**Kick-off: shell handling for the spray booth**

The customer washes, seals, sprays and dries aircraft section shells in a closed booth, and people climb to hang them there. We will build a four-post transport wagon with a load carrier, its floor track and a take-over hoist in the booth. We expect one plant a year.

- **Shells:** 2,000 kg, if need be all on one hanging point; up to 8 m long, 1.8 m wide and 4.5 m high. They hang 470 mm right of the booth's centre line, where the work platforms are set.
- **Process:** the wagon leaves before spraying starts. The air is then explosive; drying is at 40 °C. Nobody may climb for the take-over. Short shells must come down by 2.5 m.
- **Booth:** door 4.0 m wide and 8.2 m high; ceiling 8.7 m over the finished floor; 12.5 m from sill to back wall. The slab lies 20 mm below the finished floor. The ceiling takes 25 kN at any one fixing. The booth's cabinet supplies 400 V and 24 V.
- **Hall:** 15 m of travel at 200 mm/s over bare floor that forklifts cross, so nothing may lie on it. Six shells a shift. The driver can line up to 100 mm at the door. The laden wagon may weigh 10 t. A tug with a coupling for 40 mm DIN 74054 eyes must be able to move it. The crew must be able to shift it 200 mm sideways, empty, without a crane.
- **Safety:** ropes hold five times their working load. Any emergency stop halts wagon and hoist.
- **Cost:** 150,000 euro works cost, installed.

We are a general plant builder with machining, welding, painting, plate and sheet shops, and an electrical bench. Foundries, forges, gear cutters, galvanisers, moulders and drive suppliers are all within reach.

# The design

## One shell on one hook

The worst load is 19.6 kN at the foremost hanging hole, 1,350 mm behind the front portal. The hoist's hooks are 5,600 apart lengthwise, so the front pair takes 19.6 × 6,450 / 5,600 = 22.6 kN of shell and 4.4 kN of carrier, 27.0 kN together. Each hoist end is rated at 2,800 kg. Wagon and carrier are estimated at 6.5 t, so 8.5 t laden.

## Leaving from under a hanging shell

The rear portal has to pass the hangers on its way out. That decides the layout.

| Choice | Taken | Rejected, and why |
|---|---|---|
| Rear crossbeam | two stubs with an 800 gap | A closed beam runs into the hangers. With no beam, the carrier's end bar must reach the posts: 14.5 kNm, 320 MPa in a 90 × 10 tube, against 4.0 kNm and 89 MPa on seats 1,100 apart |
| Portal tops | free lengthwise | Upper side rails add two 10 m beams to stop about 9 mm of braking sway, at 1 kN on each front post |
| Guidance | drop pins in a flush slot | Flanged wheels need rails that stand out of the hall floor |
| Wagon power | battery | A trailing cable lies across the forklift route |
| Hooks | open, entered from the side | Latched hooks need someone 8 m up |

The gap costs stiffness. With the shell rearmost, the right rear seat takes 15.2 kN at 800 from its post's axis, or 12.2 kNm. The 220 × 220 × 10 post then leans inward by ML²/2EI = 23 mm at the beam, and its seat slides along the end bar. Lengthwise, the front seats, 94 wide for the 90 bar, locate the carrier. The rear seats are 140 wide, which leaves 25 either way for the posts' sway. The carrier's growth, 10 m × 12 µm/m·K × 20 K = 2.4 mm, also goes to the rear.

## Fitting the lift under the ceiling

Heights are over the slab. The carrier rests at 7,790 and the front seat horns end at 7,983. A lift of 268 clears them by 75 and leaves 117 under the hoist frame. The gear cases end 15 below the ceiling.

The gearmotors hang down to 8,110, and the raised carrier reaches 8,183. The hoist's centre therefore lies 230 left of the carrier, which rises beside the motors. The price is an uneven pull: the right rope takes (520 + 230) / 1,040 = 72 % of 27.5 kN, or 19.8 kN.

## Carrier, hooks and ropes

The carrier is a 250 × 250 × 8 box. With the shell at 4,400 from one end it sees about 59 kNm, or about 100 MPa.

Two cross arms stick out for the hooks. The hooks wait 130 below contact while the wagon creeps its last 250 mm, then rise. An arm lies 74 deep behind the hook's tip. The hook's back is 91 × 20. The load line passes 104.5 from its centre, which gives 75 MPa bending and 11 MPa tension; the curve raises the inner edge to an estimated 117 MPa.

At each end, one gearmotor turns two drums on a common shaft, so both ropes move alike. The load asks for 27.5 kN × 0.085 m = 2,340 Nm. The gearbox is rated at 2,700, and the 1.1 kW motor gives 7.5 × 450 × 0.94 = 3,170 Nm. Rope speed is about 28 mm/s, or 1.7 m/min.

The ropes end in poured sockets, 102 long from the pin. At the top limit these stop 108 below the sheaves' axes, and could rise 46 more before they touch the rims.

## Rolling on hall floor and booth track

Each corner has twin 280 mm polyurethane tyres. A right-hand corner with the shell at its end carries about 13.7 kN of wagon and 14.4 kN of carrier and shell. That is 14.1 kN a tyre, rated 14.7. Axle bending at the wheel seat, 70 diameter, is 14.1 × 77.5 = 1.09 kNm, or 32 MPa before the keyway's notch.

Rolling resistance at 2 % is 1.7 kN. Two 0.55 kW gearmotors give 360 Nm each, 5.2 kN together. Driving only the rear wheels saves two drives, and because the wagon leaves before spraying, its drives need no explosion protection. Both choices come from the cost limit.

Entry is in two steps. A pointed keel finds two floor rollers from about 130 off line, and the leading pin then drops into the slot. At the sill a 7° ramp lifts the pins out again.

Four cross wheels stand 25 clear of the floor. The crew jacks the empty wagon, lays 40 mm strips under them and pushes.

## Pieces from stock

At one plant a year no tool pays back, so shapes come from bar, tube and plate.

| Family | Material | Process and what it asks |
|---|---|---|
| Chassis, posts, carrier, hoist frame | S355 | sawn sections and laser-cut plate, welded; square or mitred ends |
| Guards, horns, haunch covers | S235 | laser-cut, folded; inside radii 8 to 15 |
| Drums | S355 | turned, grooved left and right |
| Wheels, sheaves, pins | C45 | turned |
| Axles, drum shafts | 42CrMo4 | turned or peeled bar, keyways milled, seats ground |
| Hanger straps, control box | stainless 304 | laser-cut; the box is folded in two halves, as it is too deep for the brake in one |
| Seat pads | phosphor bronze | sawn, drilled |
| Mounting panel | aluminium 6061-T6 | laser-cut, tapped |
| Lid gasket | foam | laser-cut in one piece |
| Floor track | S355, galvanised | 300 × 20 flat, which fills the recess |

Gearmotors, bearings, tyres, cross wheels, ropes, shackles, tow eye and switchgear are bought.

## Two machines, one stop circuit

The 48 V battery, inverters and controller sit in a sealed box inside the rear end beam. Cables run along the end beams, in conduits on the right side beam and up the right posts. The hoist's leads stay above its frame's underside, except two that drop behind each motor. Safety radios join wagon and hoist. The wagon travels only with the hooks at the top, or creeps in with them at pick-up height.

## Build and service

Track and hoist go into the empty booth. In the hall the chassis is welded, wheel sets and keel are bolted on, and the four posts are raised singly and plumbed on their foot bolts. The front crossbeam is then joined at its middle flange. The carrier is laid in, the wagon rolled into the booth and its pins dropped.

Hand holes in the rear beam reach the travel clutches. The box lid lifts off for the battery. Wheel sets come out downward.

## Check against the brief

| Target | Verdict |
|---|---|
| 2,000 kg on one point | met by calculation at any load bar hole: 117 MPa in the hooks against S355's yield of 345, and 19.6 kN / (28 × 8) = 88 MPa in a hanger strap against 304's 210 (the end lugs take only steadying lines); proof load to be tested. A shell on an end lug would tip the carrier off the far hooks (19.6 × 1.55 = 30 kNm against the carrier's 8.8 × 2.8 = 25), so the lugs' holes are 14, too small for the hangers' 19 mm shackle bolts. They take shackles up to 1.5 t, and one of these, with 14.7 × 1.55 = 23 kNm, can't tip it. Two on one lug could share a shell and tip it, with 19.6 × 1.5 = 29 kNm, so the lugs must be marked for steadying lines only |
| Shell 8 × 1.8 × 4.5 m | met: 9.78 m between posts, 1.01 m from hanging line to right post, which leaves 0.11 m beside the shell, and 5.4 m under the longest hanger |
| Hanging line 470 right | met |
| Wagon out before spraying, no climbing | met by layout; take-over to be tested |
| Explosive air, 40 °C | the hoist's electrical units are bought for the zone, and so are the glands of its terminal boxes, as plain ones would spoil the boxes' protection; rating at 40 °C to be confirmed |
| Lower by 2.5 m | met: 3.0 m from the raised position, 2.7 m below the seated one |
| Door 4.0 × 8.2 m | met: 3.63 × 7.96 m |
| 8.7 m ceiling, 12.5 m depth | met; 15 mm over the gear cases; track needs 11.4 m |
| 25 kN a ceiling fixing | met in service: about 22 kN; a 125 % proof load would bring about 26, to be agreed with the customer; for that test a prop of 100 × 100 × 4 tube is jacked up from the floor to 5 kN under the rail, 100 inward of the loaded fixing, which leaves the fixing about 21. At 8.3 m the prop buckles only at 68 kN |
| 15 m at 200 mm/s | met: 1,470 / 108 rpm on 280 mm tyres is 200 mm/s |
| Six shells a shift | met for the battery: 24 runs × 75 s × 1.1 kW = 0.55 kWh of 1.44; cycle time to be tested |
| Lining up to 100 mm | to be tested: the keel's nose catches about 130, but the drives must then skid the laden wagon sideways. Rated thrust leaves (5.2 − 1.7) / tan 10° = 20 kN for that. With the shell at the leading end, 32 kN of wagon and carrier and 17 kN of shell stand there, and 20 kN moves them only up to a friction of 0.4. Dry polyurethane can grip harder, and then the nose must be made flatter and the roller posts thicker |
| 10 t laden | met: 8.5 t, estimated |
| Tug | met: 40 mm eye; straight towing only, as the axles are fixed |
| 200 mm sideways | met: about 290 before the guide boss reaches a strip |
| Rope factor 5 | met by calculation: 100 / (19.8 + 0.2 for the hooks) = 5.0 at the rated load, with nothing to spare, and 100 / (27.0 × 0.72 + 0.2) = 5.1 at the estimated one. The poured sockets hold all of the rope's strength; swaged ones are commonly reckoned at 90 % of it, which would leave 4.5. The carrier must be weighed, as its mass is estimated and 5.0 holds only up to 2,800 kg a hoist end; if it brings more, the ropes and sockets must be stronger |
| Common emergency stop | to be tested |
| 150,000 euro | not costed; stock sections, two travel drives and plain wagon electrics serve it, but parts, shop hours and installation are still to be added up before the order |

Weak spots:

- The tyre margin is 4 %, and an uneven floor can use it up, so bands of a higher rating must be chosen before release.
- If the keel jams on a roller, rated thrust gives 5.2 / tan 10° = 29 kN and 203 MPa at the roller post's foot. The drives' short peak would bring about 330 MPa, so on entry the controller holds each drive to its rated 360 Nm. That is still to be tried with the wagon laden and 100 mm off line.

design.py (build123d, millimetres) builds the pieces and their assembly, and ends with product, the parts list, where each made piece names the folder of its shop programs. Part 1 of 5:

FILE: design.py
"""Four-post transport wagon for aircraft shells, with its load carrier, floor track and take-over hoist."""
from collections import namedtuple
from math import acos, asin, atan2, copysign, cos, degrees, hypot, pi, radians, sin, sqrt, tan

from build123d import *


EX, EY, EZ = Vector(1, 0, 0), Vector(0, 1, 0), Vector(0, 0, 1)
STANDING = (Align.CENTER, Align.CENTER, Align.MIN)
HANGING = (Align.CENTER, Align.CENTER, Align.MAX)
ON_EDGE = (Align.CENTER, Align.MIN)

# A drilled hole: mouth, direction, diameter, depth; the pitch if it is tapped, the countersink's diameter.
Bore = namedtuple("Bore", "at along d depth pitch sink blind reamed", defaults=(0, 0, False, False))
UP, DOWN = (0, 0, 1), (0, 0, -1)
PITCH = {5: 0.8, 6: 1, 8: 1.25, 12: 1.75, 16: 2, 19: 2.5, 20: 2.5, 24: 3}
CLEAR = {5: 5.5, 6: 6.6, 8: 9, 12: 13.5, 16: 17.5, 20: 22, 24: 26}  # ISO 273, medium
SINK = {8: 18, 12: 27}  # ISO 10642
RUN_OUT = 3  # pitches of core hole below a blind thread
LEAD_IN = 1
FIT_UP = 0.3  # play of a turned or drawn piece that is pushed into another and welded
ROUND_PLAY, BOX_PLAY, SEAM_NOTCH = 2, 3, 16  # the same for tubes as rolled, EN 10219: round ones in their holes, plates inside square ones, and room for the seam
SIT = ROUND_PLAY / 2  # a round tube lies on the bottom of its hole, and a ring hangs on its tube
CABLE_HOLE = 20  # takes a grommet
END_PLAY = 0.8  # of what is held between welded cheeks

# ---- Floor track. z = 0 is the slab. The floor is flush with the track's top and is not drawn; outside the sill the wheels run on it
TRACK_W, TRACK_T, TRACK_L, TRACK_GAP, TRACK_X, SILL_Y = 300, 20, 5700, 2, 1400, -850
GUIDE_X, SLOT, GUIDE_BAR_W, GUIDE_BAR_L = -1000, 37, 50, 5400
MOUTH_L, RAMP_W = 600, 80  # the slot's mouth catches a pin 20 off line
RAMP_L, RAMP_ANGLE = 140, 7  # so flat that the pin rises in its boss up to a friction of 0.7
ROLLER_Y, ROLLER_PLAY, ROLLER_PLATE_L, ROLLER_ANCHOR_X = 1700, 2, 600, 260  # two rollers take the keel between them
ROLLER_D, ROLLER_W, STUD_D, STUD_L, STUD_PITCH, ROLLER_POST_D, ROLLER_POST_H = 62, 29, 24, 50, 1.5, 50, 65  # stud roller KR 62
BOND_X, EARTH_POINT_D = 100, 80  # each track length is bonded to the next, and the last to the building's earth
ANCHORS, ANCHOR_Y = range(100, TRACK_L, 1100), 125
CAM_L, CAM_W, CAM_T, CAM_X = 200, 30, 10, -50
STOP_TUBE, STOP_H, OVERRUN = (120, 120, 8), 400, 20
BUFFER_D, BUFFER_L, BUFFER_STUD = 125, 125, 30
TRAVEL = 15000

# ---- Chassis. Hollow sections are (width, height, wall), with corners of twice the wall.
SPAN, WIDTH = 10000, 3600
MID = SPAN / 2
CHANNEL_H, FLANGE, CHANNEL_T = 300, 100, 12  # U 300 with one even wall
BASE_Z = TRACK_T + 160
WEB_Z, DECK_Z = BASE_Z + CHANNEL_H / 2, BASE_Z + CHANNEL_H
SIDE_X = WIDTH / 2 - FLANGE  # back of a side channel
WHEEL_D, TYRE_ROOM = 280, 10  # the room before and behind each tyre
TROUGH = WHEEL_D + 2 * TYRE_ROOM  # between the backs of the two end channels
WEB_Y = TROUGH / 2 + CHANNEL_T
# Each side beam is two lengths, butt welded 10 high at their splice: under the chassis' weight its ends then lie level, and the posts stand plumb
SIDE_L = MID + TROUGH / 2
DEEP_TUBE, SQUARE_TUBE = (80, 160, 5), (80, 80, 5)
CROSS_Z, BRACE_Z, BRACE_X = 350, 340, 130
CROSS_BOTTOM = CROSS_Z - DEEP_TUBE[1] / 2
BRACE_L = (SIDE_X - BRACE_X) * sqrt(2)
LOW_Z = TRACK_T + 50  # ground clearance
DROP_D, DROP_TIP_D, DROP_TIP, DROP_L = 80, 60, 60, CROSS_BOTTOM - LOW_Z
CONDUIT, CONDUIT_L, CONDUIT_Z, WEB_HOLE_X = (25, 2), 4730, 450, 1665  # an M12 plug passes through
CONDUIT_GAP, CONDUIT_BUSH = 40, (16, 10)  # a rubber bush, by bore and length, lines each conduit's end

PLATE_T, CAP_T, THICK_T = 12, 8, 20
BLOCK_H, CHEEK_TOP, GUSSET_TOP = 265, 355, 700  # both slope at 45 degrees
RIB_W, RIB_Y, TIE_X = 80, 450, 1260
BLOCK_TOP = DECK_Z + BLOCK_H + THICK_T
HAND_HOLE, HAND_HOLE_X, WEB_HAND_Z, CHEEK_HAND_Z = 130, 1610, 355, 580  # behind each travel drive: to its clutch and plug, and to its brake and encoder

KEEL_H, KEEL_T, KEEL_W, KEEL_Y = 100, 15, 300, 480
KEEL_L = MID - KEEL_Y  # two lengths a side
KEEL_X = (KEEL_W - KEEL_T) / 2
NOSE_L, NOSE_ANGLE, TIP_W, TIP_T = 770, 10, 40, 20
KEEL_TIES, KEEL_PITCH = 8, 1270
KEEL_PLATE_T, KEEL_BOLT_Y, KEEL_BOLT_OUT, KEEL_BOLT_IN = 10, TROUGH / 2 + 55, 100, 40
SADDLE_L, SADDLE_BOLTS = 220, (190, 150)
KEEL_HANGER_L = CROSS_BOTTOM - BASE_Z - KEEL_PLATE_T
ROLLER_X = (KEEL_W + ROLLER_D) / 2 + ROLLER_PLAY

SHOE_TOP, SHOE_W, SHOE_L, SHOE_T, SHOE_Y = 280, 150, 480, 15, 222
BOSS_D, BOSS_L, BOSS_Z, BOSS_BORE, GUIDE_PIN_D, GUIDE_PIN_L = 55, 80, 45, 35, 34.7, 120  # the pin drops into the slot by its weight
NECK_D, PIN_SCREW_Z, PIN_RISE = 29, 55, 26  # a screw in the pin's neck keeps it in its boss
NECK = (PIN_SCREW_Z - BOSS_L + 5, PIN_SCREW_Z - BOSS_L - 3 - PIN_RISE)
STATION_Y = 80
GUARD_X, GUARD_L, GUARD_FOOT, GUARD_H, GUARD_Y = 1490, 590, 480, 62, TROUGH / 2 + 96
GUARD_T, GUARD_R, GUARD_BOLT_Y, GUARD_PITCH = 6, 8, TROUGH / 2 + 40, 180

# ---- Wheel sets
WHEEL_W, WHEEL_X, WHEEL_GAP, TYRE_EDGE = 75, 1370, 20, 5
TYRE_BORE, TYRE_PRESS = 220, 0.3  # a press-on polyurethane band 280 x 75 x 220, for the hall's floor
WHEEL_BORE, WHEEL_PRESS, DISH_D, DISH = 70, 0.06, 180, 8  # 70 H7/s6
AXLE_Z = TRACK_T + WHEEL_D / 2
AXLE_COLLAR, JOURNAL, SEAT_END, AXLE_END, BEARING_X = 82, 60, 92, 164, 125
Pillow = namedtuple("Pillow", "bore height length bolts width foot ring")
PILLOW = Pillow(JOURNAL, 70, 240, 184, 70, 27, 66)  # UCP 212, on the axles and the drum shafts
BRIDGE_W, BRIDGE_T = 60, 25
Key = namedtuple("Key", "w h l depth hub")  # DIN 6885 A, with the keyway's depth in shaft and hub
WHEEL_KEY, DRIVE_KEY, DRUM_KEY = Key(20, 12, 56, 7.5, 4.9), Key(12, 8, 100, 5, 3.3), Key(18, 11, 160, 7, 4.4)
KEYWAY_R = 0.5
WHEEL_KEY_X = (WHEEL_GAP + WHEEL_W - DISH) / 2
SLIP = 0.04  # taken off a shaft that slides into its hub
Gear = namedtuple("Gear", "bore hub_d width depth nose neck bolts eye ratio")
TRAVEL_GEAR = Gear(40, 60, 130, 190, 70, 150, ((-60, 122), (0, 122), (60, 122)), (100, 230), 108)
HOIST_GEAR = Gear(60, 85, 220, 280, 125, 180, ((-100, -70), (100, -70), (100, 70), (-100, 70)), (-330, 50), 450)
HUB_PROUD, TORQUE_T, BUSH_D, BUSH_PRESS, BUSH_L, EYE_R, BOLT_EDGE = 10, 10, 40, 0.08, 24, 32, 22
MOTOR_D, MOTOR_L, BRAKE_D, BRAKE_L, ENCODER_D, ENCODER_L = 156, 200, 125, 55, 58, 35  # IEC frame 80
TERMINAL_W, TERMINAL_Y, TERMINAL_Z = 90, -102, 55  # the terminal box's lid is the motor's plug
CLUTCH_Z, CLUTCH_L = 75, 70  # the lever that takes a travel drive out of gear for towing
CAM_SWITCH, CAM_SWITCH_Z = (70, 90, 80), 105  # a hoist's geared limit switch
GEAR_X = AXLE_END + HUB_PROUD + TRAVEL_GEAR.width / 2
STUB_END = GEAR_X + TRAVEL_GEAR.width / 2 + HUB_PROUD - 1
END_DISC_D, END_DISC_T, END_THREAD, LOCK_WASHER = 75, 10, 28, (13, 19.5, 2)
LUG_W = 80
CASTOR_XS, CASTOR_Z, CASTOR_H = (-650, 950), AXLE_Z + 25, 190
CASTOR_BOLTS, CASTOR_PLATE_L, CASTOR_PLATE_T, CASTOR_TOP_T = (140, 140), 200, 15, 10

# ---- Tow bar
TOW_REACH, TOW_Z, TOW_L, TOW_TAIL, TOW_EYE, TOW_BEVEL = 168, 385, 700, 45, 885, 45
TOW_EYE_D, TOW_EYE_R, TOW_EYE_T, TONGUE_W, TONGUE_L = 40, 50, 30, 55, 100  # DIN 74054 towing eye
CLEVIS_T, CLEVIS_LEFT, CLEVIS_RIGHT, CLEVIS_NOSE, CLEVIS_PLAY = 15, 150, 62, 60, 2
CLEVIS_H = SQUARE_TUBE[1] + CLEVIS_PLAY + 2 * CLEVIS_T
TOW_Y = -WEB_Y - TOW_REACH
TOW_PIN_HOLE, TOW_PIN_D, PIN_HEAD_D, PIN_HEAD_T = 30, 29.7, 50, 10
TOW_PIN_L = CLEVIS_H + END_PLAY
PARK_PIN_D, PARK_PIN_L, PARK_HEAD_D, GRIP_D, GRIP_L = 37, 60, 75, 22, 60
TOW_EYE_Z = TOW_Z + SQUARE_TUBE[1] / 2 - SQUARE_TUBE[2] - TOW_EYE_T / 2
TOW_RANGE = (-degrees(asin((TOW_REACH - TOW_EYE_R) / TOW_EYE)),
             90 + degrees(atan2(CLEVIS_RIGHT, CLEVIS_NOSE) - asin(SQUARE_TUBE[0] / 2 / hypot(CLEVIS_RIGHT, CLEVIS_NOSE))))

# ---- Portals
POST, POST_X, POST_TOP = (220, 220, 10), 1590, TRACK_T + 7900
FOOT, FOOT_T, FOOT_PITCH, FOOT_HOLE = 450, 25, 185, 60
FOOT_BOLT_Y = WEB_Y + 33  # the nuts lie outside the corner cheeks, with room for a spanner
FOOT_L = FOOT + 2 * (FOOT_BOLT_Y - FOOT_PITCH)
FOOT_BOLTS = [(i * FOOT_PITCH, j * FOOT_BOLT_Y) for i in (-1, 0, 1) for j in (-1, 0, 1) if i or j]
CLEAT_L, CLEAT_H, CLEAT_T = 180, 50, 15
POST_Z = BLOCK_TOP + FOOT_T
POST_L = 6000  # the post is two lengths, butt welded over a diaphragm
HEAD_L = POST_TOP - CAP_T - POST_Z - POST_L
POST_FACE = POST_X - POST[0] / 2
BEAM, BEAM_TOP = (200, 200, 8), 7700
BEAM_Z = BEAM_TOP - BEAM[1] / 2
JOINT_W, JOINT_H, JOINT_BOLTS = 350, 220, [(y, z) for y in (-140, 140) for z in (-70, 0, 70)]
HOIST_X, REAR_GAP = 240, 800  # the hangers pass through the gap when the empty wagon leaves
FRONT_ARM_L = POST_FACE - THICK_T
REAR_LEFT_L, REAR_RIGHT_L = (POST_FACE + s * HOIST_X - REAR_GAP / 2 - CAP_T for s in (1, -1))
HAUNCH_L, HAUNCH_NOSE, HAUNCH_ANGLE, HAUNCH_W, HAUNCH_R = 412, 50, 20, 168, 10
HAUNCH_H = HAUNCH_NOSE + HAUNCH_L * tan(radians(HAUNCH_ANGLE))
KNEE_ANGLE = 35  # the right posts have a short, steep knee, which clears the carrier's end bar
KNEE_L = HAUNCH_H / tan(radians(KNEE_ANGLE))
SEAT_XS, SEAT_GAPS = (HOIST_X - 550, HOIST_X + 550), (94, 140)  # the front seats locate the carrier, the rear ones let it float
HORN_T, HORN_R, HORN_W, HORN_FOOT, HORN_TIP = 10, 15, 180, 280, 120
HORN_STEP, HORN_H, HORN_FLARE, HORN_ANGLE = 60, 170, 110, 15
REAR_SEAT_H = 115
SHELF_L, PAD_L, PAD_W, PAD_T, PAD_PITCH, PAD_SCREW_L = 180, 90, 80, 25, 56, 35
SEAT_SENSOR_X, SEAT_SENSOR_GAP = 70, 3
POST_CONDUIT_Z, POST_CONDUIT_L, BEAM_CONDUIT_X, BEAM_CONDUIT_L, BEAM_CONDUIT_Z = 1400, 6000, 1020, 420, 7650  # on the back of each portal's right half
SENSOR_D, SENSOR_L, SENSOR_GAP, SENSOR_NUT = 18, 60, 5, (24, 4)  # M18 x 1, IEC 60947-5-2; set by its thread and locked by a nut
Plug = namedtuple("Plug", "d h l grip")
SENSOR_TAIL, M12_PLUG = 10, Plug(15, 26, 30, 8)  # IEC 61076-2-101

# ---- Carrier. Round tubes are (diameter, wall).
CARRIER, CARRIER_X, CARRIER_Z, CARRIER_Y = (250, 250, 8), 470, 7790, 150
CARRIER_L = MID - CARRIER_Y  # two lengths, butt welded right through in a V over backing strips
V_ANGLE, V_LAND, BACKING, BACKING_L = 30, 1, (40, 5), 216  # ISO 9692-1
BAR, BAR_Z, BAR_RIGHT, BAR_BEVEL = (90, 10), 7835, 1260, 60
RING_D, RING_T, RING_PLAY = 130, 10, 2.5
BAR_LEFT = SEAT_XS[0] - HORN_W / 2 - RING_PLAY - 2 * RING_T
PAD_TOP = BAR_Z - BAR[0] / 2
SLEEVE, SLEEVE_X, SLEEVE_L = (101.6, 4), 40, 230
NOSE_T, NOSE_R, NOSE_LAP, NOSE_DROP = 15, 62, 250, 100
ARM, ARM_Y, ARM_L = (114.3, 8), 2200, 1600
BAR_HOLE, ARM_HOLE = BAR[0] + ROUND_PLAY, ARM[0] + ROUND_PLAY
DISC_D, DISC_X, CONE_L, CONE_RIM, CONE_SPIGOT = 240, 375, 45, 10, 15
CONE_SPIGOT_D = 95
SHORT_ARM_Y, SHORT_ARM_L, STUB_Y, STUB_L, PLUG_D = 1200, 790, 2500, 470, 82
FIN_L, FIN_W, FIN_TIP = 450, 70, 12
LOAD_BAR_YS, LOAD_BAR_L, LOAD_BAR_H = (1650, 4100, 5900, 8350), 720, 65
END_LUG_Y, END_LUG_L, END_LUG_DROP, END_LUG_HOLE = 700, 270, 45, 14  # for shackles up to 1.5 t; the hangers' don't go in
HANGER_HOLE, HANGER_PITCH, HANGER_DROP = 22, 100, 34
HANGER_YS, STRAP_LS = (1350, 1950, 4100, 8050), (1100, 1300)  # strap lengths between the end holes
STRAP_W, STRAP_T, STRAP_END = 50, 8, 30
SHACKLE_PIN, SHACKLE_D, SHACKLE_JAW, SHACKLE_EYE, SHACKLE_R, SHACKLE_DROP = 19, 16, 27, 40, 29.5, 51  # 3.25 t bow shackle, EN 13889
SLING_D, SLING_W, SLING_L = 14, 90, 1400
HOOK_EYE, HOOK_WIRE = 34, 14  # 3.15 t eye hook, EN 1677-2; it hangs on a shackle's bolt

# ---- Hoist; y is given for the front half, and the rear half is the same turned round.
HOIST_Z, RAIL_X, RAIL_L, CEILING_Z = 8300, 670, 6000, 8720
RAIL_Y, RAIL_TOP = MID - RAIL_L / 2, HOIST_Z + DEEP_TUBE[1]
TAPER_ANGLE, END_RUNG_Y, END_RUNG_L, DRIVE_RUNG_Y = 15, 1300, 1090, 1830
TAPER_L = (RAIL_Y - END_RUNG_Y - DEEP_TUBE[0] / 2) / cos(radians(TAPER_ANGLE))
DRIVE_RUNG_L = 2 * (RAIL_X - (RAIL_Y - DRIVE_RUNG_Y) * tan(radians(TAPER_ANGLE))) - DEEP_TUBE[0] / cos(radians(TAPER_ANGLE))
RUNG_L, RUNG_YS, TOP_RUNG_Y = 2 * RAIL_X - DEEP_TUBE[0], (2050, 2680), 3040
RUNG_INSET = 10
RUNG_TOP, HIGH_RUNG_TOP = HOIST_Z + RUNG_INSET + SQUARE_TUBE[1], RAIL_TOP - RUNG_INSET
DROPPER_Y, CEILING_PLATE, CEILING_BOLTS = 2360, 200, 144
DROPPER_L = CEILING_Z - PLATE_T - RAIL_TOP
BEARER_W, BEARER_H, BEARER_X, BEARER_L, CHOCK = 70, 50, 410, DRIVE_RUNG_Y - END_RUNG_Y + 50, 20
SHAFT_Y, SHAFT_Z = 1500, RAIL_TOP + BEARER_H + PILLOW.height
ROPE_D, ROPE_X, ROPE_TURNS, ROPE_PITCH = 10, 520, 9.75, 12  # 3.7 turns stay on the drum before the first clamp
SCORE_ROOT, SCORE_ANGLE = 6, 60  # the drum's groove is three flats round the rope instead of an arc
ROPE_LEAVES = -34  # along the full drum, from the sheave's plane; the rope wanders as far to the other side, 3.2 degrees
DRUM_D, DRUM_CREST, DRUM_FLANGE_D, DRUM_FLANGE_T, DRUM_HUB_D = 160, 168, 220, 8, 80
BARREL, CLAMP_LAND, RELIEF = (112, -60), 24, 16  # the flanges' inner faces, the clamps' land, and the groove's run-out at each end
ROPE_R = (DRUM_D + ROPE_D) / 2
CLAMP_Z, CLAMP_ANGLES = 97, (-45, 45)  # two clamps squeeze the rope's last half turn into the outer run-out
CLAMP_W, CLAMP_T, CLAMP_NOSE, CLAMP_HEEL, CLAMP_RISE = 30, 12, 24, 14, 5
GUARD_BAR_R, GUARD_BAR_ENDS, CRADLE_X, CRADLE_FOOT = 101, (-56, 68), 535, 160  # three bars 3 off the rope keep slack turns in their groove
DRUM_IN, DRUM_FLANGE, DRUM_OUT = BEARER_X + PILLOW.ring / 2 - ROPE_X, BARREL[1] - DRUM_FLANGE_T, BARREL[0] + DRUM_FLANGE_T
SHAFT_END = ROPE_X + DRUM_OUT - 1
DRUM_KEY_XS = [s * (ROPE_X + (DRUM_IN + DRUM_OUT) / 2) for s in (-1, 0, 1)]
SPACER, SPACER_X = (70, 4.5), HOIST_GEAR.width / 2 + HUB_PROUD
SPACER_L = BEARER_X - PILLOW.ring / 2 - SPACER_X
SHEAVE_Y, SHEAVE_D, SHEAVE_W, GROOVE_R, GROOVE_ANGLE = ARM_Y - ROPE_R, 190, 58, 5.3, 45  # groove to DIN 15061
BALL_BORE, BALL_D, BALL_W, BALL_RACES, SHEAVE_LIP = 40, 90, 23, (58, 73), 80  # bearing 6308
SHEAVE_CHEEK_H, SHEAVE_CHEEK_R, ARCH_Y, DISTANCE_D, DISTANCE_L = 70, 50, 100, 50, 10
KEEPER_D, KEEPER_Y = 16, 105
SHEAVE_GAP = 2 * BALL_W + 3 * DISTANCE_L + END_PLAY
SHEAVE_PIN_L = SHEAVE_GAP + 2 * PLATE_T + END_PLAY
SADDLE_R, GRAB_R, GRAB_OFFSET = 59, 125, 25  # the back is 91 x 20: 117 MPa at 19.8 kN, a third of its yield
GRAB_TIP, GRAB_THROAT, GRAB_EDGE = 15, 165, 30  # an arm lies 74 deep behind the tip
SPREADER, GRAB_EYE_Z, GRAB_PIN = 45, 310, 20  # a solid bar, whose weight keeps the empty ropes taut
SPREADER_Y = -55  # it balances the hooks' backs, so that they hang plumb when empty
SPREADER_L = 2 * ROPE_X - THICK_T
PARKED_Z, HOIST_STROKE = 8060, 3000
LIFT = PARKED_Z - CARRIER_Z - (SADDLE_R - ARM[0] / 2)  # at the top limit the carrier is 75 over the seats' horns, and 117 under the hoist's frame
FORK_L, FORK_JAW, FORK_HALF, FORK_R = 102, 21, 22, 22  # open poured socket for 10 mm rope
LIMIT_W, LIMIT_L, LIMIT_GAP = 50, 70, 60  # the final switch opens 10 past the top limit, and the hooks have room for 45
LIMIT_X = ROPE_X - SHEAVE_GAP / 2 - PLATE_T - LIMIT_L + LIMIT_W / 2
JUNCTION, JUNCTION_X, JUNCTION_BOLTS, JUNCTION_PITCH, EARTH_X = (170, 100, 90), 250, 194, 36, 100
STAY_Y, STAY_Z = 1712, 8320
SLACK_CASE, SLACK_H, SLACK_BOLTS, SLACK_ROLLER = 40, 110, 68, (25, 44)  # a sprung roller feels each rope from below
HOIST_RADIO_X = -280

# ---- Control box in the rear end beam; x and y of its devices are from its middle.
BOX_X, BOX_L, BOX_W, BOX_H, BOX_T, BOX_R, BOX_END_T = 150, 1240, 266, 270, 2, 3, 5
LID_W, LID_T, GASKET_T, LID_SPACER = TROUGH + 70, 4, 6, (6.4, 12, 4)  # the spacers stop the foam at a third's squeeze
LID_BOLT_Y = TROUGH / 2 + 20
LID_BOLTS = [(x, s * LID_BOLT_Y) for x in (-580, -290, 0, 290, 580) for s in (-1, 1)]
BOX_Z, LID_Z = DECK_Z - BOX_H, DECK_Z + BOX_T + LID_SPACER[2]
GLAND_Z, POWER_Z, GLAND_PITCH = 440, 406, 34  # M16 x 1.5
PORTS = [(k * GLAND_PITCH, GLAND_Z) for k in range(-3, 4)] + [(k * GLAND_PITCH, POWER_Z) for k in (1, 2)]
VENT_PORT = (1, PORTS[1])  # the end of the box, and the port that breathes there
PANEL_L, PANEL_W, PANEL_T, SEAL_WASHER = 1200, 250, 10, (6.7, 11, 1)
PANEL_BOLTS = [(x, y) for x in (-585, 585) for y in (-105, 105)]
PANEL_TOP = BOX_Z + BOX_T + PANEL_T
BATTERY, BATTERY_X, BATTERY_FEET = (400, 170, 160), -170, (300, 196)
Device = namedtuple("Device", "l w h places")
EAR, EAR_T = 16, 3
INVERTER = Device(130, 110, 60, ((-480, -55), (480, -55)))
CONVERTER = Device(110, 70, 40, ((-480, 65),))
FUSE = Device(100, 40, 40, ((130, 85),))
CONTACTOR = Device(70, 55, 80, ((130, 10), (130, -70)))
CONTROLLER = Device(130, 110, 45, ((300, -55),))
SAFETY = Device(110, 60, 70, ((300, 65),))
RADIO = Device(100, 70, 35, ((480, 65),))
DEVICE_BOLTS = [(x + s * (d.l + EAR) / 2, y) for d in (INVERTER, CONVERTER, FUSE, CONTACTOR, CONTROLLER, SAFETY, RADIO) for x, y in d.places for s in (-1, 1)]
BATTERY_BOLTS = [(BATTERY_X + i * BATTERY_FEET[0] / 2, j * BATTERY_FEET[1] / 2) for i in (-1, 1) for j in (-1, 1)]
CASE, CASE_H, CASE_X, CASE_Z = 72, 50, 1130, 385  # housed units; the antenna and the sounder are on the rear beam
SWITCH_X, SWITCH_Z = 1400, 640  # the isolator and the charging socket are on the rear corner blocks
STOP_Z, STOP_BOSS, STOP_SOCKET = 1220, (30, 20), 15  # a stop button on the back of each post, 1.2 m over the floor
CASE_EARS = [s * (CASE + EAR) / 2 for s in (-1, 1)]

# ---- Drilled holes, in each piece's own coordinates
TRACK_HOLES = [Bore((x, s * ANCHOR_Y, TRACK_T / 2), DOWN, CLEAR[12], TRACK_T, sink=SINK[12]) for x in ANCHORS for s in (-1, 1)] + [
    Bore((x, -TRACK_W / 2, 0), (0, 1, 0), 5, 10, PITCH[5], blind=True) for x in (BOND_X, TRACK_L - BOND_X)]
GUIDE_BAR_HOLES = [Bore((x, 0, TRACK_T / 2), DOWN, CLEAR[12], TRACK_T, sink=SINK[12]) for x in range(100, GUIDE_BAR_L, 650)]
RAMP_HOLES = [Bore((-RAMP_L / 4, 0, 0), UP, CLEAR[12], TRACK_T)]  # its anchor is plug welded flush
ROLLER_PLATE_HOLES = [Bore((x, s * ANCHOR_Y, TRACK_T / 2), DOWN, CLEAR[12], TRACK_T, sink=SINK[12]) for x in (-ROLLER_ANCHOR_X, 0, ROLLER_ANCHOR_X) for s in (-1, 1)]
ROLLER_POST_HOLES = [Bore((0, 0, ROLLER_POST_H), DOWN, STUD_D, ROLLER_POST_H, STUD_PITCH)]
STOP_HOLES = [Bore((x, 0, STOP_TUBE[1] / 2), DOWN, 16, STOP_TUBE[2]) for x in (20, STOP_H - 20)]  # vent and drain for the zinc bath
GUARD_BOLT_XS = [s * (GUARD_X + k * GUARD_PITCH) for s in (-1, 1) for k in (-1, 0, 1)]
GUARD_TAPS = [Bore((x, -CHANNEL_H / 2, GUARD_BOLT_Y - TROUGH / 2), (0, 1, 0), 12, CHANNEL_T, PITCH[12]) for x in GUARD_BOLT_XS]
FRONT_BEAM_HOLES, INNER_HOLES = (
    GUARD_TAPS + [Bore((s * x, -CHANNEL_H / 2, KEEL_BOLT_Y - TROUGH / 2), (0, 1, 0), CLEAR[16], CHANNEL_T) for s in (-1, 1)]
    for x in (KEEL_BOLT_OUT, KEEL_BOLT_IN))
FRONT_INNER_HOLES = INNER_HOLES + [Bore((-WEB_HOLE_X, CONDUIT_Z - WEB_Z, 0), UP, CABLE_HOLE, CHANNEL_T)]
REAR_INNER_HOLES = INNER_HOLES + [Bore((WEB_HOLE_X, CONDUIT_Z - WEB_Z, 0), UP, CABLE_HOLE, CHANNEL_T)] + [
    Bore((BOX_X + x, CHANNEL_H / 2, y - TROUGH / 2), (0, -1, 0), 6, CHANNEL_T, PITCH[6]) for x, y in LID_BOLTS if y > 0]
REAR_BEAM_HOLES = FRONT_BEAM_HOLES + [Bore((-BOX_X - x, CHANNEL_H / 2, y - TROUGH / 2), (0, -1, 0), 6, CHANNEL_T, PITCH[6]) for x, y in LID_BOLTS if y > 0] + [
    Bore((s * x, z - WEB_Z, 0), UP, d, CHANNEL_T, pitch)
    for xs, z, d, pitch in (([WHEEL_X], WEB_Z, CLEAR[12], 0), ([HAND_HOLE_X], WEB_HAND_Z, HAND_HOLE, 0),
                            ([CASE_X], CASE_Z, CABLE_HOLE, 0), ([CASE_X + ear for ear in CASE_EARS], CASE_Z, 5, PITCH[5]))
    for x in xs for s in (-1, 1)]
SWITCH_CHEEK_HOLES = [Bore((SIDE_X - SWITCH_X + ear, SWITCH_Z - DECK_Z, PLATE_T / 2), DOWN, 5, PLATE_T, PITCH[5]) for ear in CASE_EARS]
BRIDGE_HOLES = [Bore((s * PILLOW.bolts / 2, 0, -BRIDGE_T / 2), UP, 16, BRIDGE_T, PITCH[16]) for s in (-1, 1)]
CASTOR_HOLES = [Bore((i * CASTOR_BOLTS[0] / 2, j * CASTOR_BOLTS[1] / 2, -CASTOR_PLATE_T / 2), UP, 12, CASTOR_PLATE_T, PITCH[12]) for i in (-1, 1) for j in (-1, 1)]
SOLE_HOLES = [Bore((CAM_X, s * STATION_Y, SHOE_T / 2), DOWN, SENSOR_D, SHOE_T, 1) for s in (-1, 1)]
BOSS_HOLES = [Bore((BOSS_D / 2, 0, PIN_SCREW_Z), (-1, 0, 0), 6, 12, PITCH[6])]
CLEVIS_HOLES = [Bore((0, 0, CLEVIS_T / 2), DOWN, TOW_PIN_HOLE, CLEVIS_T)]
TOW_BAR_HOLES = [Bore((0, 0, SQUARE_TUBE[1] / 2), DOWN, TOW_PIN_HOLE, SQUARE_TUBE[1])]
POST_HOLES = [Bore((STOP_Z - POST_Z, POST[0] / 2, z), (0, -1, 0), d, POST[2], pitch) for z, d, pitch in ((0, STOP_BOSS[0] + 2, 0), *[(ear, 5, PITCH[5]) for ear in CASE_EARS])]
SHELF_HOLES = [Bore((s * PAD_PITCH / 2, 0, THICK_T / 2), DOWN, 8, THICK_T, PITCH[8]) for s in (-1, 1)] + [Bore((SEAT_SENSOR_X, 0, THICK_T / 2), DOWN, SENSOR_D, THICK_T, 1)]
PAD_SINK = SINK[8] + 2  # the heads lie 1 below the wearing face
PAD_HOLES = [Bore((s * PAD_PITCH / 2, 0, PAD_T / 2), DOWN, CLEAR[8], PAD_T, sink=PAD_SINK) for s in (-1, 1)]
CARRIER_HOLES = [Bore((y - CARRIER_Y, CARRIER[0] / 2, -SIT), (0, -1, 0), d, CARRIER[0]) for y, d in ((SHORT_ARM_Y, BAR_HOLE), (ARM_Y, ARM_HOLE), (STUB_Y, BAR_HOLE))]
DRIVE_RUNG_HOLES = [Bore((x, 0, DEEP_TUBE[1] / 2), DOWN, 5, DEEP_TUBE[2], PITCH[5]) for x in [EARTH_X] + [
    middle + s * bolts / 2 for middle, bolts in ((JUNCTION_X, JUNCTION_BOLTS), (HOIST_RADIO_X, CASE + EAR), (-ROPE_X, SLACK_BOLTS), (ROPE_X, SLACK_BOLTS)) for s in (-1, 1)]]
BEARER_Y = (END_RUNG_Y + DRIVE_RUNG_Y) / 2
BEARER_HOLES = [Bore((SHAFT_Y - BEARER_Y + s * PILLOW.bolts / 2, 0, BEARER_H / 2), DOWN, 16, 32, PITCH[16], blind=True) for s in (-1, 1)]
SHAFT_HOLES = [Bore((s * SHAFT_END, 0, 0), (-s, 0, 0), 12, END_THREAD, PITCH[12], blind=True) for s in (-1, 1)]
CLAMP_WAYS = [EX.rotate(Axis.Z, angle) for angle in CLAMP_ANGLES]
DRUM_HOLES = [Bore(tuple(way * DRUM_CREST / 2 + EZ * CLAMP_Z), tuple(-way), 12, 24, PITCH[12], blind=True) for way in CLAMP_WAYS]
SHEAVE_CHEEK_HOLES = [Bore((0, 0, PLATE_T / 2), DOWN, BALL_BORE, PLATE_T, reamed=True)]
LIMIT_HOLES = [Bore((0, 0, PLATE_T / 2), DOWN, SENSOR_D, PLATE_T, 1)]
TRAVEL_ARM_HOLES, HOIST_ARM_HOLES = ([Bore((*gear.eye, TORQUE_T / 2), DOWN, BUSH_D, TORQUE_T, reamed=True)] for gear in (TRAVEL_GEAR, HOIST_GEAR))
BOX_END_HOLES = [Bore((y, z - BOX_Z, BOX_END_T / 2), DOWN, 16, BOX_END_T, 1.5) for y, z in PORTS]
PANEL_HOLES = [Bore((x, y, PANEL_T / 2), DOWN, d, PANEL_T, PITCH[d]) for d, spots in ((5, DEVICE_BOLTS), (6, PANEL_BOLTS + BATTERY_BOLTS)) for x, y in spots]


# ======================================================================== Sections and features

def hollow(w, h, wall):
    """A rectangular hollow section about the X axis."""
    with BuildSketch(Plane.YZ) as section:
        RectangleRounded(w, h, 2 * wall)
        RectangleRounded(w - 2 * wall, h - 2 * wall, wall, mode=Mode.SUBTRACT)
    return section.sketch


def pipe(d, wall):
    """A round tube's section about the X axis."""
    with BuildSketch(Plane.YZ) as section:
        Circle(d / 2)
        Circle(d / 2 - wall, mode=Mode.SUBTRACT)
    return section.sketch


def channel():
    """The chassis channel, its back on the X axis and its flanges toward +Z."""
    with BuildSketch(Plane.YZ) as section:
        Rectangle(CHANNEL_H, FLANGE, align=ON_EDGE)
        with Locations((0, CHANNEL_T)):
            Rectangle(CHANNEL_H - 2 * CHANNEL_T, FLANGE, align=ON_EDGE, mode=Mode.SUBTRACT)
    return section.sketch


def outline(*corners, plane=Plane.XY):
    """A straight-sided sketch."""
    with BuildSketch(plane) as shape:
        with BuildLine():
            Polyline(*corners, close=True)
        make_face()
    return shape.sketch


def half_section(*corners):
    """The half section of a round piece about the Z axis, from (diameter, z) corners."""
    return outline(*[(d / 2, z) for d, z in corners], plane=Plane.XZ)


def folded(t, r, first, *bends):
    """The section of a bent sheet across X. Its underside leaves the origin along +Y; each bend is (angle up, flat length after it)."""
    at, way = Vector(0, t / 2), Vector(1, 0)
    with BuildSketch(Plane.YZ) as section:
        with BuildLine():
            Line((0, 0), (0, t))
            for angle, length in ((0, first), *bends):
                side = way.rotate(Axis.Z, 90) * (t / 2)
                if angle:
                    centre = at + side.normalized() * (r + t / 2) * (1 if angle > 0 else -1)
                    for skin in (at + side, at - side):
                        ThreePointArc(*[centre + (skin - centre).rotate(Axis.Z, angle * k / 2) for k in range(3)])
                    at, way, side = centre + (at - centre).rotate(Axis.Z, angle), way.rotate(Axis.Z, angle), side.rotate(Axis.Z, angle)
                for skin in (at + side, at - side):
                    Line(skin, skin + way * length)
                at += way * length
            Line(at + side, at - side)
        make_face()
    return section.sketch


def saw_cut(x, end, mitre=0, bevel=0):
    """Cuts a length along X through x, at its start (end = -1) or its end (1); mitre leans the cut along Y, bevel along Z."""
    split(bisect_by=Plane((x, 0, 0), z_dir=Vector(1, -tan(radians(mitre)), -tan(radians(bevel))) * end), keep=Keep.BOTTOM)


def drill(holes):
    """Cuts a list of holes; a blind thread has its core hole and drill point below it."""
    for hole in holes:
        with Locations(Plane(hole.at, z_dir=-Vector(hole.along))):
            Hole(hole.d / 2, hole.depth)
            if hole.sink:
                Cone(0, hole.sink / 2, hole.sink / 2, align=HANGING, mode=Mode.SUBTRACT)
            if hole.blind:
                core, deep = (hole.d - hole.pitch) / 2, hole.depth + RUN_OUT * hole.pitch
                Hole(core, deep)
                with Locations((0, 0, -deep)):
                    Cone(0, core, core * tan(radians(31)), align=HANGING, mode=Mode.SUBTRACT)


def end_thread(z, way):
    """The M12 hole for the retaining screw in a shaft's end."""
    return [Bore((0, 0, z), way, 12, END_THREAD, PITCH[12], blind=True)]


def pin_section(d, length, head=PIN_HEAD_D):
    """A headed pin from its tip to the top of its head; the head bears on z = 0."""
    return [(d - 2 * LEAD_IN, -length), (d, LEAD_IN - length), (d, 0), (head, 0), (head, PIN_HEAD_T - LEAD_IN), (head - 2 * LEAD_IN, PIN_HEAD_T)]


def recess(d, near, far, outside):
    """Sinks a square groove round the Z axis, down to a diameter."""
    revolve(half_section((d, near), (d, far), (outside, far), (outside, near)), Axis.Z, mode=Mode.SUBTRACT)


def key_seat(key, d, at, along, out):
    """The floor of a keyway in a shaft of diameter d."""
    with BuildSketch(Plane(along * at + out * (d / 2 - key.depth), x_dir=along, z_dir=out)) as floor:
        SlotOverall(key.l, key.w)
    return floor.sketch


def hub_keyway(key, d, plane=Plane.XY):
    """The keyway of a hub, toward the plane's x."""
    with BuildSketch(plane) as slot:
        RectangleRounded(d / 2 + key.hub, key.w, KEYWAY_R, align=(Align.MIN, Align.CENTER))
    return slot.sketch


# ======================================================================== Floor track

def make_track():
    with BuildPart() as track:
        with BuildSketch(Plane.YZ):
            Rectangle(TRACK_W, TRACK_T)
        extrude(amount=TRACK_L)
        drill(TRACK_HOLES)
    return track.part


def make_guide_bar():
    with BuildPart() as bar:
        with BuildSketch(Plane.YZ):
            Rectangle(GUIDE_BAR_W, TRACK_T)
        extrude(amount=GUIDE_BAR_L)
        drill(GUIDE_BAR_HOLES)
    return bar.part


def make_mouth_cheek():
    """One side of the slot's mouth; the middle of the slot at the sill is its origin."""
    back = SLOT / 2 + GUIDE_BAR_W
    with BuildPart() as cheek:
        extrude(outline((RAMP_W / 2, 0), (back, 0), (back, MOUTH_L), (SLOT / 2, MOUTH_L), (RAMP_W / 2, RAMP_L)), amount=TRACK_T / 2, both=True)
    return cheek.part


RAMP_T = TRACK_T - RAMP_L / 2 * tan(radians(RAMP_ANGLE))  # at its middle


def make_slot_ramp():
    """It lifts a guide pin out of the slot, onto the hall's floor."""
    with BuildPart() as ramp:
        extrude(outline((-RAMP_L / 2, 0), (RAMP_L / 2, 0), (RAMP_L / 2, 2 * RAMP_T - TRACK_T), (-RAMP_L / 2, TRACK_T), plane=Plane.XZ), amount=RAMP_W / 2, both=True)
        drill(RAMP_HOLES)
    return ramp.part


def make_roller_plate():
    with BuildPart() as plate:
        with BuildSketch(Plane.YZ):
            Rectangle(TRACK_W, TRACK_T)
        extrude(amount=ROLLER_PLATE_L / 2, both=True)
        drill(ROLLER_PLATE_HOLES)
    return plate.part


def make_roller_post():
    with BuildPart() as post:
        Cylinder(ROLLER_POST_D / 2, ROLLER_POST_H, align=STANDING)
        drill(ROLLER_POST_HOLES)
    return post.part


def make_station_cam():
    with BuildPart() as cam:
        with BuildSketch(Plane.YZ):
            Rectangle(CAM_W, CAM_T)
        extrude(amount=CAM_L / 2, both=True)
    return cam.part


def make_end_stop():
    with BuildPart() as stop:
        extrude(hollow(*STOP_TUBE), amount=STOP_H)
        drill(STOP_HOLES)
    return stop.part


def make_stop_cap():
    with BuildPart() as cap:
        with BuildSketch():
            RectangleRounded(STOP_TUBE[0] - STOP_TUBE[2], STOP_TUBE[1] - STOP_TUBE[2], 1.5 * STOP_TUBE[2])
        extrude(amount=CAP_T / 2, both=True)
    return cap.part


# ======================================================================== Chassis

def make_side_beam():
    with BuildPart() as beam:
        extrude(channel(), amount=SIDE_L + FLANGE)
        saw_cut(SIDE_L, 1, bevel=45)
    return beam.part


def outer_channel(holes):
    with BuildPart() as beam:
        extrude(channel(), amount=WIDTH / 2, both=True)
        for end in (-1, 1):
            saw_cut(end * SIDE_X, end, bevel=end * 45)
        drill(holes)
    return beam.part


def inner_channel(holes):
    with BuildPart() as beam:
        extrude(channel(), amount=SIDE_X, both=True)
        drill(holes)
    return beam.part


def make_front_beam():
    return outer_channel(FRONT_BEAM_HOLES)


def make_rear_beam():
    return outer_channel(REAR_BEAM_HOLES)


def make_front_inner_beam():
    return inner_channel(FRONT_INNER_HOLES)


def make_rear_inner_beam():
    return inner_channel(REAR_INNER_HOLES)


def make_cross_member():
    with BuildPart() as member:
        extrude(hollow(*DEEP_TUBE), amount=SIDE_X, both=True)
    return member.part


def make_brace():
    with BuildPart() as brace:
        extrude(hollow(*SQUARE_TUBE), amount=BRACE_L, both=True)
        for end in (-1, 1):
            saw_cut(end * BRACE_L / 2, end, mitre=end * 45)
    return brace.part


DROP_STOP_SECTION = [(DROP_TIP_D - 10, 0), (DROP_TIP_D, -5), (DROP_TIP_D, -DROP_TIP), (DROP_D, -DROP_TIP - 20), (DROP_D, -DROP_L)]


def make_drop_stop():
    with BuildPart() as stop:
        revolve(half_section((0, 0), *DROP_STOP_SECTION, (0, -DROP_L)), Axis.Z)
    return stop.part


def conduit(length):
    with BuildPart() as tube:
        extrude(pipe(*CONDUIT), amount=length)
    return tube.part


def make_conduit():
    return conduit(CONDUIT_L)


def make_corner_cheek():
    with BuildPart() as cheek:
        extrude(outline((0, 0), (CHEEK_TOP + BLOCK_H, 0), (CHEEK_TOP, BLOCK_H), (0, BLOCK_H)), amount=PLATE_T / 2, both=True)
    return cheek.part


def make_switch_cheek():
    """The rearmost cheek of a corner block, with a hand hole and a switch's two inlets."""
    with BuildPart() as cheek:
        add(make_corner_cheek())
        with Locations((SIDE_X - HAND_HOLE_X, CHEEK_HAND_Z - DECK_Z)):
            Hole(HAND_HOLE / 2)
        with Locations((SIDE_X - SWITCH_X, SWITCH_Z - DECK_Z)), GridLocations(GLAND_PITCH, 0, 2, 1):
            Hole(CABLE_HOLE / 2)
        drill(SWITCH_CHEEK_HOLES)
    return cheek.part


def make_side_gusset():
    with BuildPart() as gusset:
        extrude(outline((-WEB_Y, 0), (GUSSET_TOP + BLOCK_H, 0), (GUSSET_TOP, BLOCK_H), (-WEB_Y, BLOCK_H)), amount=PLATE_T / 2, both=True)
    return gusset.part


def make_corner_rib():
    with BuildPart() as rib:
        with BuildSketch(Plane.YZ):
            Rectangle(RIB_W, PLATE_T)
        extrude(amount=BLOCK_H)
    return rib.part


def make_corner_tie():
    with BuildPart() as tie:
        with BuildSketch(Plane.YZ):
            Rectangle(RIB_W, PLATE_T)
        extrude(amount=TROUGH / 2, both=True)
    return tie.part


def make_corner_top():
    half, end, tail = FOOT / 2, FOOT_L / 2, SIDE_X - POST_X - PLATE_T
    with BuildPart() as top:
        with BuildSketch() as plan:
            Polygon((-half, -end), (half, -end), (half, GUSSET_TOP), (tail, GUSSET_TOP), (tail, end), (-half, end), align=None)
            fillet(plan.vertices(), 12)
        extrude(amount=THICK_T / 2, both=True)
        Hole(FOOT_HOLE / 2)
        with Locations(*FOOT_BOLTS):
            Hole(CLEAR[24] / 2)
    return top.part


def make_bearing_bridge():
    with BuildPart() as bridge:
        with BuildSketch(Plane.YZ):
            Rectangle(BRIDGE_W, BRIDGE_T)
        extrude(amount=TROUGH / 2, both=True)
        drill(BRIDGE_HOLES)
    return bridge.part


def torque_lug(reach):
    with BuildPart() as lug:
        with BuildSketch():
            Circle(LUG_W / 2)
            Rectangle(reach, LUG_W, align=(Align.MIN, Align.CENTER))
        extrude(amount=PLATE_T / 2, both=True)
        Hole(CLEAR[16] / 2)
    return lug.part


def make_travel_lug():
    return torque_lug(TROUGH / 2 - TRAVEL_GEAR.eye[0])


def make_castor_plate():
    with BuildPart() as plate:
        with BuildSketch():
            Rectangle(CASTOR_PLATE_L, TROUGH)
        extrude(amount=CASTOR_PLATE_T / 2, both=True)
        drill(CASTOR_HOLES)
    return plate.part


def make_shoe_cheek():
    high = BASE_Z - LOW_Z - SHOE_T
    with BuildPart() as cheek:
        extrude(outline((-SHOE_W / 2, 0), (SHOE_W / 2, 0), (SHOE_TOP / 2, high), (-SHOE_TOP / 2, high)), amount=PLATE_T / 2, both=True)
    return cheek.part


def make_shoe_sole():
    with BuildPart() as sole:
        with BuildSketch():
            RectangleRounded(SHOE_W, SHOE_L, 8)
        extrude(amount=SHOE_T / 2, both=True)
        Hole((BOSS_D + FIT_UP) / 2)
        drill(SOLE_HOLES)
    return sole.part


BOSS_INSIDE = [(BOSS_BORE + 2 * LEAD_IN, BOSS_L), (BOSS_BORE, BOSS_L - LEAD_IN), (BOSS_BORE, 0)]


def make_guide_boss():
    with BuildPart() as boss:
        revolve(half_section(*BOSS_INSIDE, (BOSS_D, 0), (BOSS_D, BOSS_L)), Axis.Z)
        drill(BOSS_HOLES)
    return boss.part


GUIDE_PIN_SECTION = [(GUIDE_PIN_D - 10, -GUIDE_PIN_L), (GUIDE_PIN_D, 3 - GUIDE_PIN_L), *pin_section(GUIDE_PIN_D, GUIDE_PIN_L)[2:]]


def make_guide_pin():
    """Its nose is coned, to find the slot."""
    with BuildPart() as pin:
        revolve(half_section((0, -GUIDE_PIN_L), *GUIDE_PIN_SECTION, (0, PIN_HEAD_T)), Axis.Z)
        recess(NECK_D, *NECK, PIN_HEAD_D)
    return pin.part


def make_wheel_guard():
    """Its flange lies under the channel, and its skirt hangs in front of the wheel."""
    bend = GUARD_R + GUARD_T
    with BuildPart() as guard:
        extrude(folded(GUARD_T, GUARD_R, GUARD_Y - WEB_Y - bend, (90, GUARD_H - bend)), amount=GUARD_L / 2, both=True)
        for s in (-1, 1):
            corner = outline((s * GUARD_L / 2, bend + GUARD_T), (s * GUARD_L / 2, GUARD_H), (s * GUARD_FOOT / 2, GUARD_H), plane=Plane.XZ)
            extrude(corner, amount=FLANGE, both=True, mode=Mode.SUBTRACT)
        with Locations((0, GUARD_BOLT_Y - WEB_Y)), GridLocations(GUARD_PITCH, 0, 3, 1):
            Hole(CLEAR[12] / 2)
    return guard.part


def make_keel_bar():
    with BuildPart() as bar:
        with BuildSketch(Plane.YZ):
            Rectangle(KEEL_T, KEEL_H)
        extrude(amount=KEEL_L)
    return bar.part


def make_keel_nose():
    with BuildPart() as nose:
        with BuildSketch(Plane.YZ):
            Rectangle(KEEL_T, KEEL_H)
        extrude(amount=NOSE_L + KEEL_T, both=True)
        saw_cut(0, -1, mitre=NOSE_ANGLE)
        saw_cut(NOSE_L, 1, mitre=NOSE_ANGLE)
    return nose.part


def make_keel_tip():
    with BuildPart() as tip:
        with BuildSketch(Plane.YZ):
            Rectangle(TIP_W, TIP_T)
        extrude(amount=KEEL_H)
    return tip.part


def make_keel_tie():
    with BuildPart() as tie:
        extrude(hollow(*SQUARE_TUBE), amount=KEEL_W / 2 - KEEL_T, both=True)
    return tie.part


KEEL_BOLTS = [(s * x, y) for x, y in ((KEEL_BOLT_OUT, -KEEL_BOLT_Y), (KEEL_BOLT_IN, KEEL_BOLT_Y)) for s in (-1, 1)]


def make_keel_head():
    with BuildPart() as head:
        with BuildSketch():
            RectangleRounded(KEEL_W - KEEL_T, TROUGH + 2 * FLANGE, 10)
        extrude(amount=KEEL_PLATE_T / 2, both=True)
        with Locations(*KEEL_BOLTS):
            Hole(CLEAR[16] / 2)
    return head.part


def make_keel_saddle():
    with BuildPart() as saddle:
        with BuildSketch():
            RectangleRounded(KEEL_W - KEEL_T, SADDLE_L, 5)
        extrude(amount=KEEL_PLATE_T / 2, both=True)
        with GridLocations(*SADDLE_BOLTS, 2, 2):
            Hole(CLEAR[16] / 2)
    return saddle.part


def make_keel_hanger():
    with BuildPart() as hanger:
        extrude(hollow(*DEEP_TUBE), amount=KEEL_HANGER_L)
    return hanger.part


# ======================================================================== Tow bar

def make_clevis_plate():
    with BuildPart() as plate:
        with BuildSketch() as plan:
            Polygon((-CLEVIS_NOSE, -CLEVIS_NOSE), (CLEVIS_RIGHT, -CLEVIS_NOSE), (CLEVIS_RIGHT, TOW_REACH), (-CLEVIS_LEFT, TOW_REACH), (-CLEVIS_LEFT, CLEVIS_LEFT - 2 * CLEVIS_NOSE), align=None)
            fillet([v for v in plan.vertices() if v.X < 0 and v.Y < TOW_REACH], 30)
        extrude(amount=CLEVIS_T / 2, both=True)
        drill(CLEVIS_HOLES)
    return plate.part


def make_clevis_side():
    with BuildPart() as side:
        with BuildSketch():
            Rectangle(TOW_REACH + CLEVIS_NOSE, CLEVIS_H + 2 * PLATE_T, align=(Align.MIN, Align.CENTER))
        extrude(amount=PLATE_T / 2, both=True)
    return side.part


def make_park_lug():
    with BuildPart() as lug:
        with BuildSketch():
            Circle(LUG_W / 2)
            Rectangle(LUG_W, TOW_REACH, align=ON_EDGE)
        extrude(amount=PLATE_T / 2, both=True)
        Hole(TOW_EYE_D / 2)
    return lug.part

def make_tow_bar():
    with BuildPart() as bar:
        extrude(hollow(*SQUARE_TUBE), amount=TOW_EYE, both=True)
        saw_cut(-TOW_TAIL, -1)
        saw_cut(TOW_L, 1, bevel=TOW_BEVEL)
        drill(TOW_BAR_HOLES)
    return bar.part


def make_tow_pin():
    with BuildPart() as pin:
        revolve(half_section((0, -TOW_PIN_L), *pin_section(TOW_PIN_D, TOW_PIN_L), (0, PIN_HEAD_T)), Axis.Z)
        drill(end_thread(-TOW_PIN_L, UP))
    return pin.part


GRIP_SECTION = [(GRIP_D, PIN_HEAD_T), (GRIP_D, PIN_HEAD_T + GRIP_L - 3), (GRIP_D - 6, PIN_HEAD_T + GRIP_L)]


def make_park_pin():
    with BuildPart() as pin:
        revolve(half_section((0, -PARK_PIN_L), *pin_section(PARK_PIN_D, PARK_PIN_L, PARK_HEAD_D), *GRIP_SECTION, (0, PIN_HEAD_T + GRIP_L)), Axis.Z)
    return pin.part


def make_end_disc():
    with BuildPart() as disc:
        with BuildSketch():
            Circle(END_DISC_D / 2)
        extrude(amount=END_DISC_T)
        Hole(CLEAR[12] / 2)
    return disc.part


# ======================================================================== Wheel sets

TYRE_SEAT = TYRE_BORE + TYRE_PRESS
WHEEL_RIM = [(TYRE_SEAT - 2 * LEAD_IN, WHEEL_W), (TYRE_SEAT, WHEEL_W - 3), (TYRE_SEAT, 3), (TYRE_SEAT - 2 * LEAD_IN, 0)]
WHEEL_INSIDE = [(DISH_D, WHEEL_W), (DISH_D - 2 * DISH, WHEEL_W - DISH), (WHEEL_BORE + 2 * LEAD_IN, WHEEL_W - DISH),
                (WHEEL_BORE, WHEEL_W - DISH - LEAD_IN), (WHEEL_BORE, 3), (WHEEL_BORE + 2 * LEAD_IN, 0)]


def make_wheel():
    with BuildPart() as wheel:
        revolve(half_section(*WHEEL_RIM, *WHEEL_INSIDE[::-1]), Axis.Z)
        extrude(hub_keyway(WHEEL_KEY, WHEEL_BORE), amount=WHEEL_W, mode=Mode.SUBTRACT)
    return wheel.part


WHEEL_SEAT, JOURNAL_FIT, STUB_D = WHEEL_BORE + WHEEL_PRESS, JOURNAL + 0.02, TRAVEL_GEAR.bore - SLIP  # s6, m6, f7
IDLE_HALF = [(AXLE_COLLAR, WHEEL_GAP / 2), (WHEEL_SEAT, WHEEL_GAP / 2), (WHEEL_SEAT, SEAT_END - 3), (WHEEL_SEAT - 2 * LEAD_IN, SEAT_END),
             (JOURNAL_FIT, SEAT_END), (JOURNAL_FIT, AXLE_END - 3), (JOURNAL_FIT - 2 * LEAD_IN, AXLE_END)]
DRIVE_HALF = IDLE_HALF + [(STUB_D, AXLE_END), (STUB_D, STUB_END - LEAD_IN), (STUB_D - 2 * LEAD_IN, STUB_END)]
INNER_HALF = [(d, -z) for d, z in IDLE_HALF[::-1]]


def make_idle_axle():
    with BuildPart() as axle:
        revolve(half_section((0, -AXLE_END), *INNER_HALF, *IDLE_HALF, (0, AXLE_END)), Axis.Z)
        for s in (-1, 1):
            extrude(key_seat(WHEEL_KEY, WHEEL_BORE, s * WHEEL_KEY_X, EZ, EX), amount=WHEEL_KEY.h, mode=Mode.SUBTRACT)
    return axle.part


def make_drive_axle():
    with BuildPart() as axle:
        revolve(half_section((0, -AXLE_END), *INNER_HALF, *DRIVE_HALF, (0, STUB_END)), Axis.Z)
        for s in (-1, 1):
            extrude(key_seat(WHEEL_KEY, WHEEL_BORE, s * WHEEL_KEY_X, EZ, EX), amount=WHEEL_KEY.h, mode=Mode.SUBTRACT)
        extrude(key_seat(DRIVE_KEY, TRAVEL_GEAR.bore, GEAR_X, EZ, EX), amount=DRIVE_KEY.h, mode=Mode.SUBTRACT)
        drill(end_thread(STUB_END, DOWN))
    return axle.part


def make_travel_torque_arm():
    """It rises beside the motor, from the gearbox's face to the rubber bush."""
    (left, row), (right, _), (eye_y, eye_z) = TRAVEL_GEAR.bolts[0], TRAVEL_GEAR.bolts[-1], TRAVEL_GEAR.eye
    with BuildPart() as arm:
        with BuildSketch() as plan:
            Polygon((left - BOLT_EDGE, row - BOLT_EDGE), (eye_y + EYE_R, row - BOLT_EDGE), (eye_y + EYE_R, eye_z + EYE_R), (eye_y - EYE_R, eye_z + EYE_R),
                    (right, row + BOLT_EDGE), (left - BOLT_EDGE, row + BOLT_EDGE), align=None)
            fillet(plan.vertices(), 14)
        extrude(amount=TORQUE_T / 2, both=True)
        with Locations(*TRAVEL_GEAR.bolts):
            Hole(CLEAR[12] / 2)
        drill(TRAVEL_ARM_HOLES)
    return arm.part


# ======================================================================== Portals

def make_foot_plate():
    with BuildPart() as foot:
        with BuildSketch():
            RectangleRounded(FOOT, FOOT_L, 12)
        extrude(amount=FOOT_T)
        Hole(FOOT_HOLE / 2)
        with Locations(*FOOT_BOLTS):
            Hole(CLEAR[24] / 2)
    return foot.part


def make_foot_cleat():
    with BuildPart() as cleat:
        with BuildSketch(Plane.YZ):
            Rectangle(CLEAT_T, CLEAT_H)
        extrude(amount=CLEAT_L / 2, both=True)
    return cleat.part


def make_post():
    with BuildPart() as post:
        extrude(hollow(*POST), amount=POST_L)
        drill(POST_HOLES)
    return post.part


def make_diaphragm():
    """It lines up the post's two lengths and backs their weld; its notch passes their seam"""
    inside = POST[0] - 2 * POST[2] - BOX_PLAY
    with BuildPart() as diaphragm:
        with BuildSketch():
            RectangleRounded(inside, inside, POST[2] + 2)
            with Locations((inside / 2, 0)):
                Circle(SEAM_NOTCH / 2, mode=Mode.SUBTRACT)
        extrude(amount=THICK_T / 2, both=True)
        Hole(FOOT_HOLE / 2)
    return diaphragm.part


def make_post_head():
    with BuildPart() as head:
        extrude(hollow(*POST), amount=HEAD_L)
    return head.part


def make_post_cap():
    with BuildPart() as cap:
        with BuildSketch():
            RectangleRounded(POST[0] - POST[2], POST[1] - POST[2], 1.5 * POST[2])
        extrude(amount=CAP_T / 2, both=True)
    return cap.part


def make_post_conduit():
    return conduit(POST_CONDUIT_L)


def make_beam_conduit():
    return conduit(BEAM_CONDUIT_L)


def make_front_left_crossbeam():
    with BuildPart() as beam:
        extrude(hollow(*BEAM), amount=FRONT_ARM_L)
    return beam.part


def make_front_right_crossbeam():
    with BuildPart() as beam:
        extrude(hollow(*BEAM), amount=FRONT_ARM_L)
    return beam.part


def make_rear_left_crossbeam():
    with BuildPart() as beam:
        extrude(hollow(*BEAM), amount=REAR_LEFT_L)
    return beam.part


def make_rear_right_crossbeam():
    with BuildPart() as beam:
        extrude(hollow(*BEAM), amount=REAR_RIGHT_L)
    return beam.part


def make_crossbeam_cap():
    with BuildPart() as cap:
        with BuildSketch():
            RectangleRounded(BEAM[0] - BEAM[2], BEAM[1] - BEAM[2], 1.5 * BEAM[2])
        extrude(amount=CAP_T / 2, both=True)
    return cap.part


def make_joint_flange():
    with BuildPart() as flange:
        with BuildSketch():
            RectangleRounded(JOINT_W, JOINT_H, 12)
        extrude(amount=THICK_T / 2, both=True)
        with Locations(*JOINT_BOLTS):
            Hole(CLEAR[20] / 2)
    return flange.part


def make_haunch_cheek():
    with BuildPart() as cheek:
        with BuildSketch() as plan:
            Polygon((0, 0), (HAUNCH_L, 0), (HAUNCH_L, HAUNCH_NOSE), (0, HAUNCH_H), align=None)
            fillet(plan.vertices().group_by(Axis.X)[-1].sort_by(Axis.Y)[-1], HAUNCH_R + 2)
        extrude(amount=CAP_T / 2, both=True)
    return cheek.part


def make_haunch_cover():
    bend = 90 - HAUNCH_ANGLE
    setback = HAUNCH_R * tan(radians(bend / 2))
    with BuildPart() as cover:
        section = folded(CAP_T, HAUNCH_R, HAUNCH_L / cos(radians(HAUNCH_ANGLE)) - setback, (-bend, HAUNCH_NOSE - setback))
        extrude(section, amount=HAUNCH_W / 2, both=True)
    return cover.part


def make_knee_cheek():
    with BuildPart() as cheek:
        extrude(outline((0, 0), (KNEE_L, 0), (0, HAUNCH_H)), amount=CAP_T / 2, both=True)
    return cheek.part


def make_knee_cover():
    with BuildPart() as cover:
        with BuildSketch():
            Rectangle(HAUNCH_W, hypot(KNEE_L, HAUNCH_H), align=ON_EDGE)
        extrude(amount=CAP_T)
    return cover.part
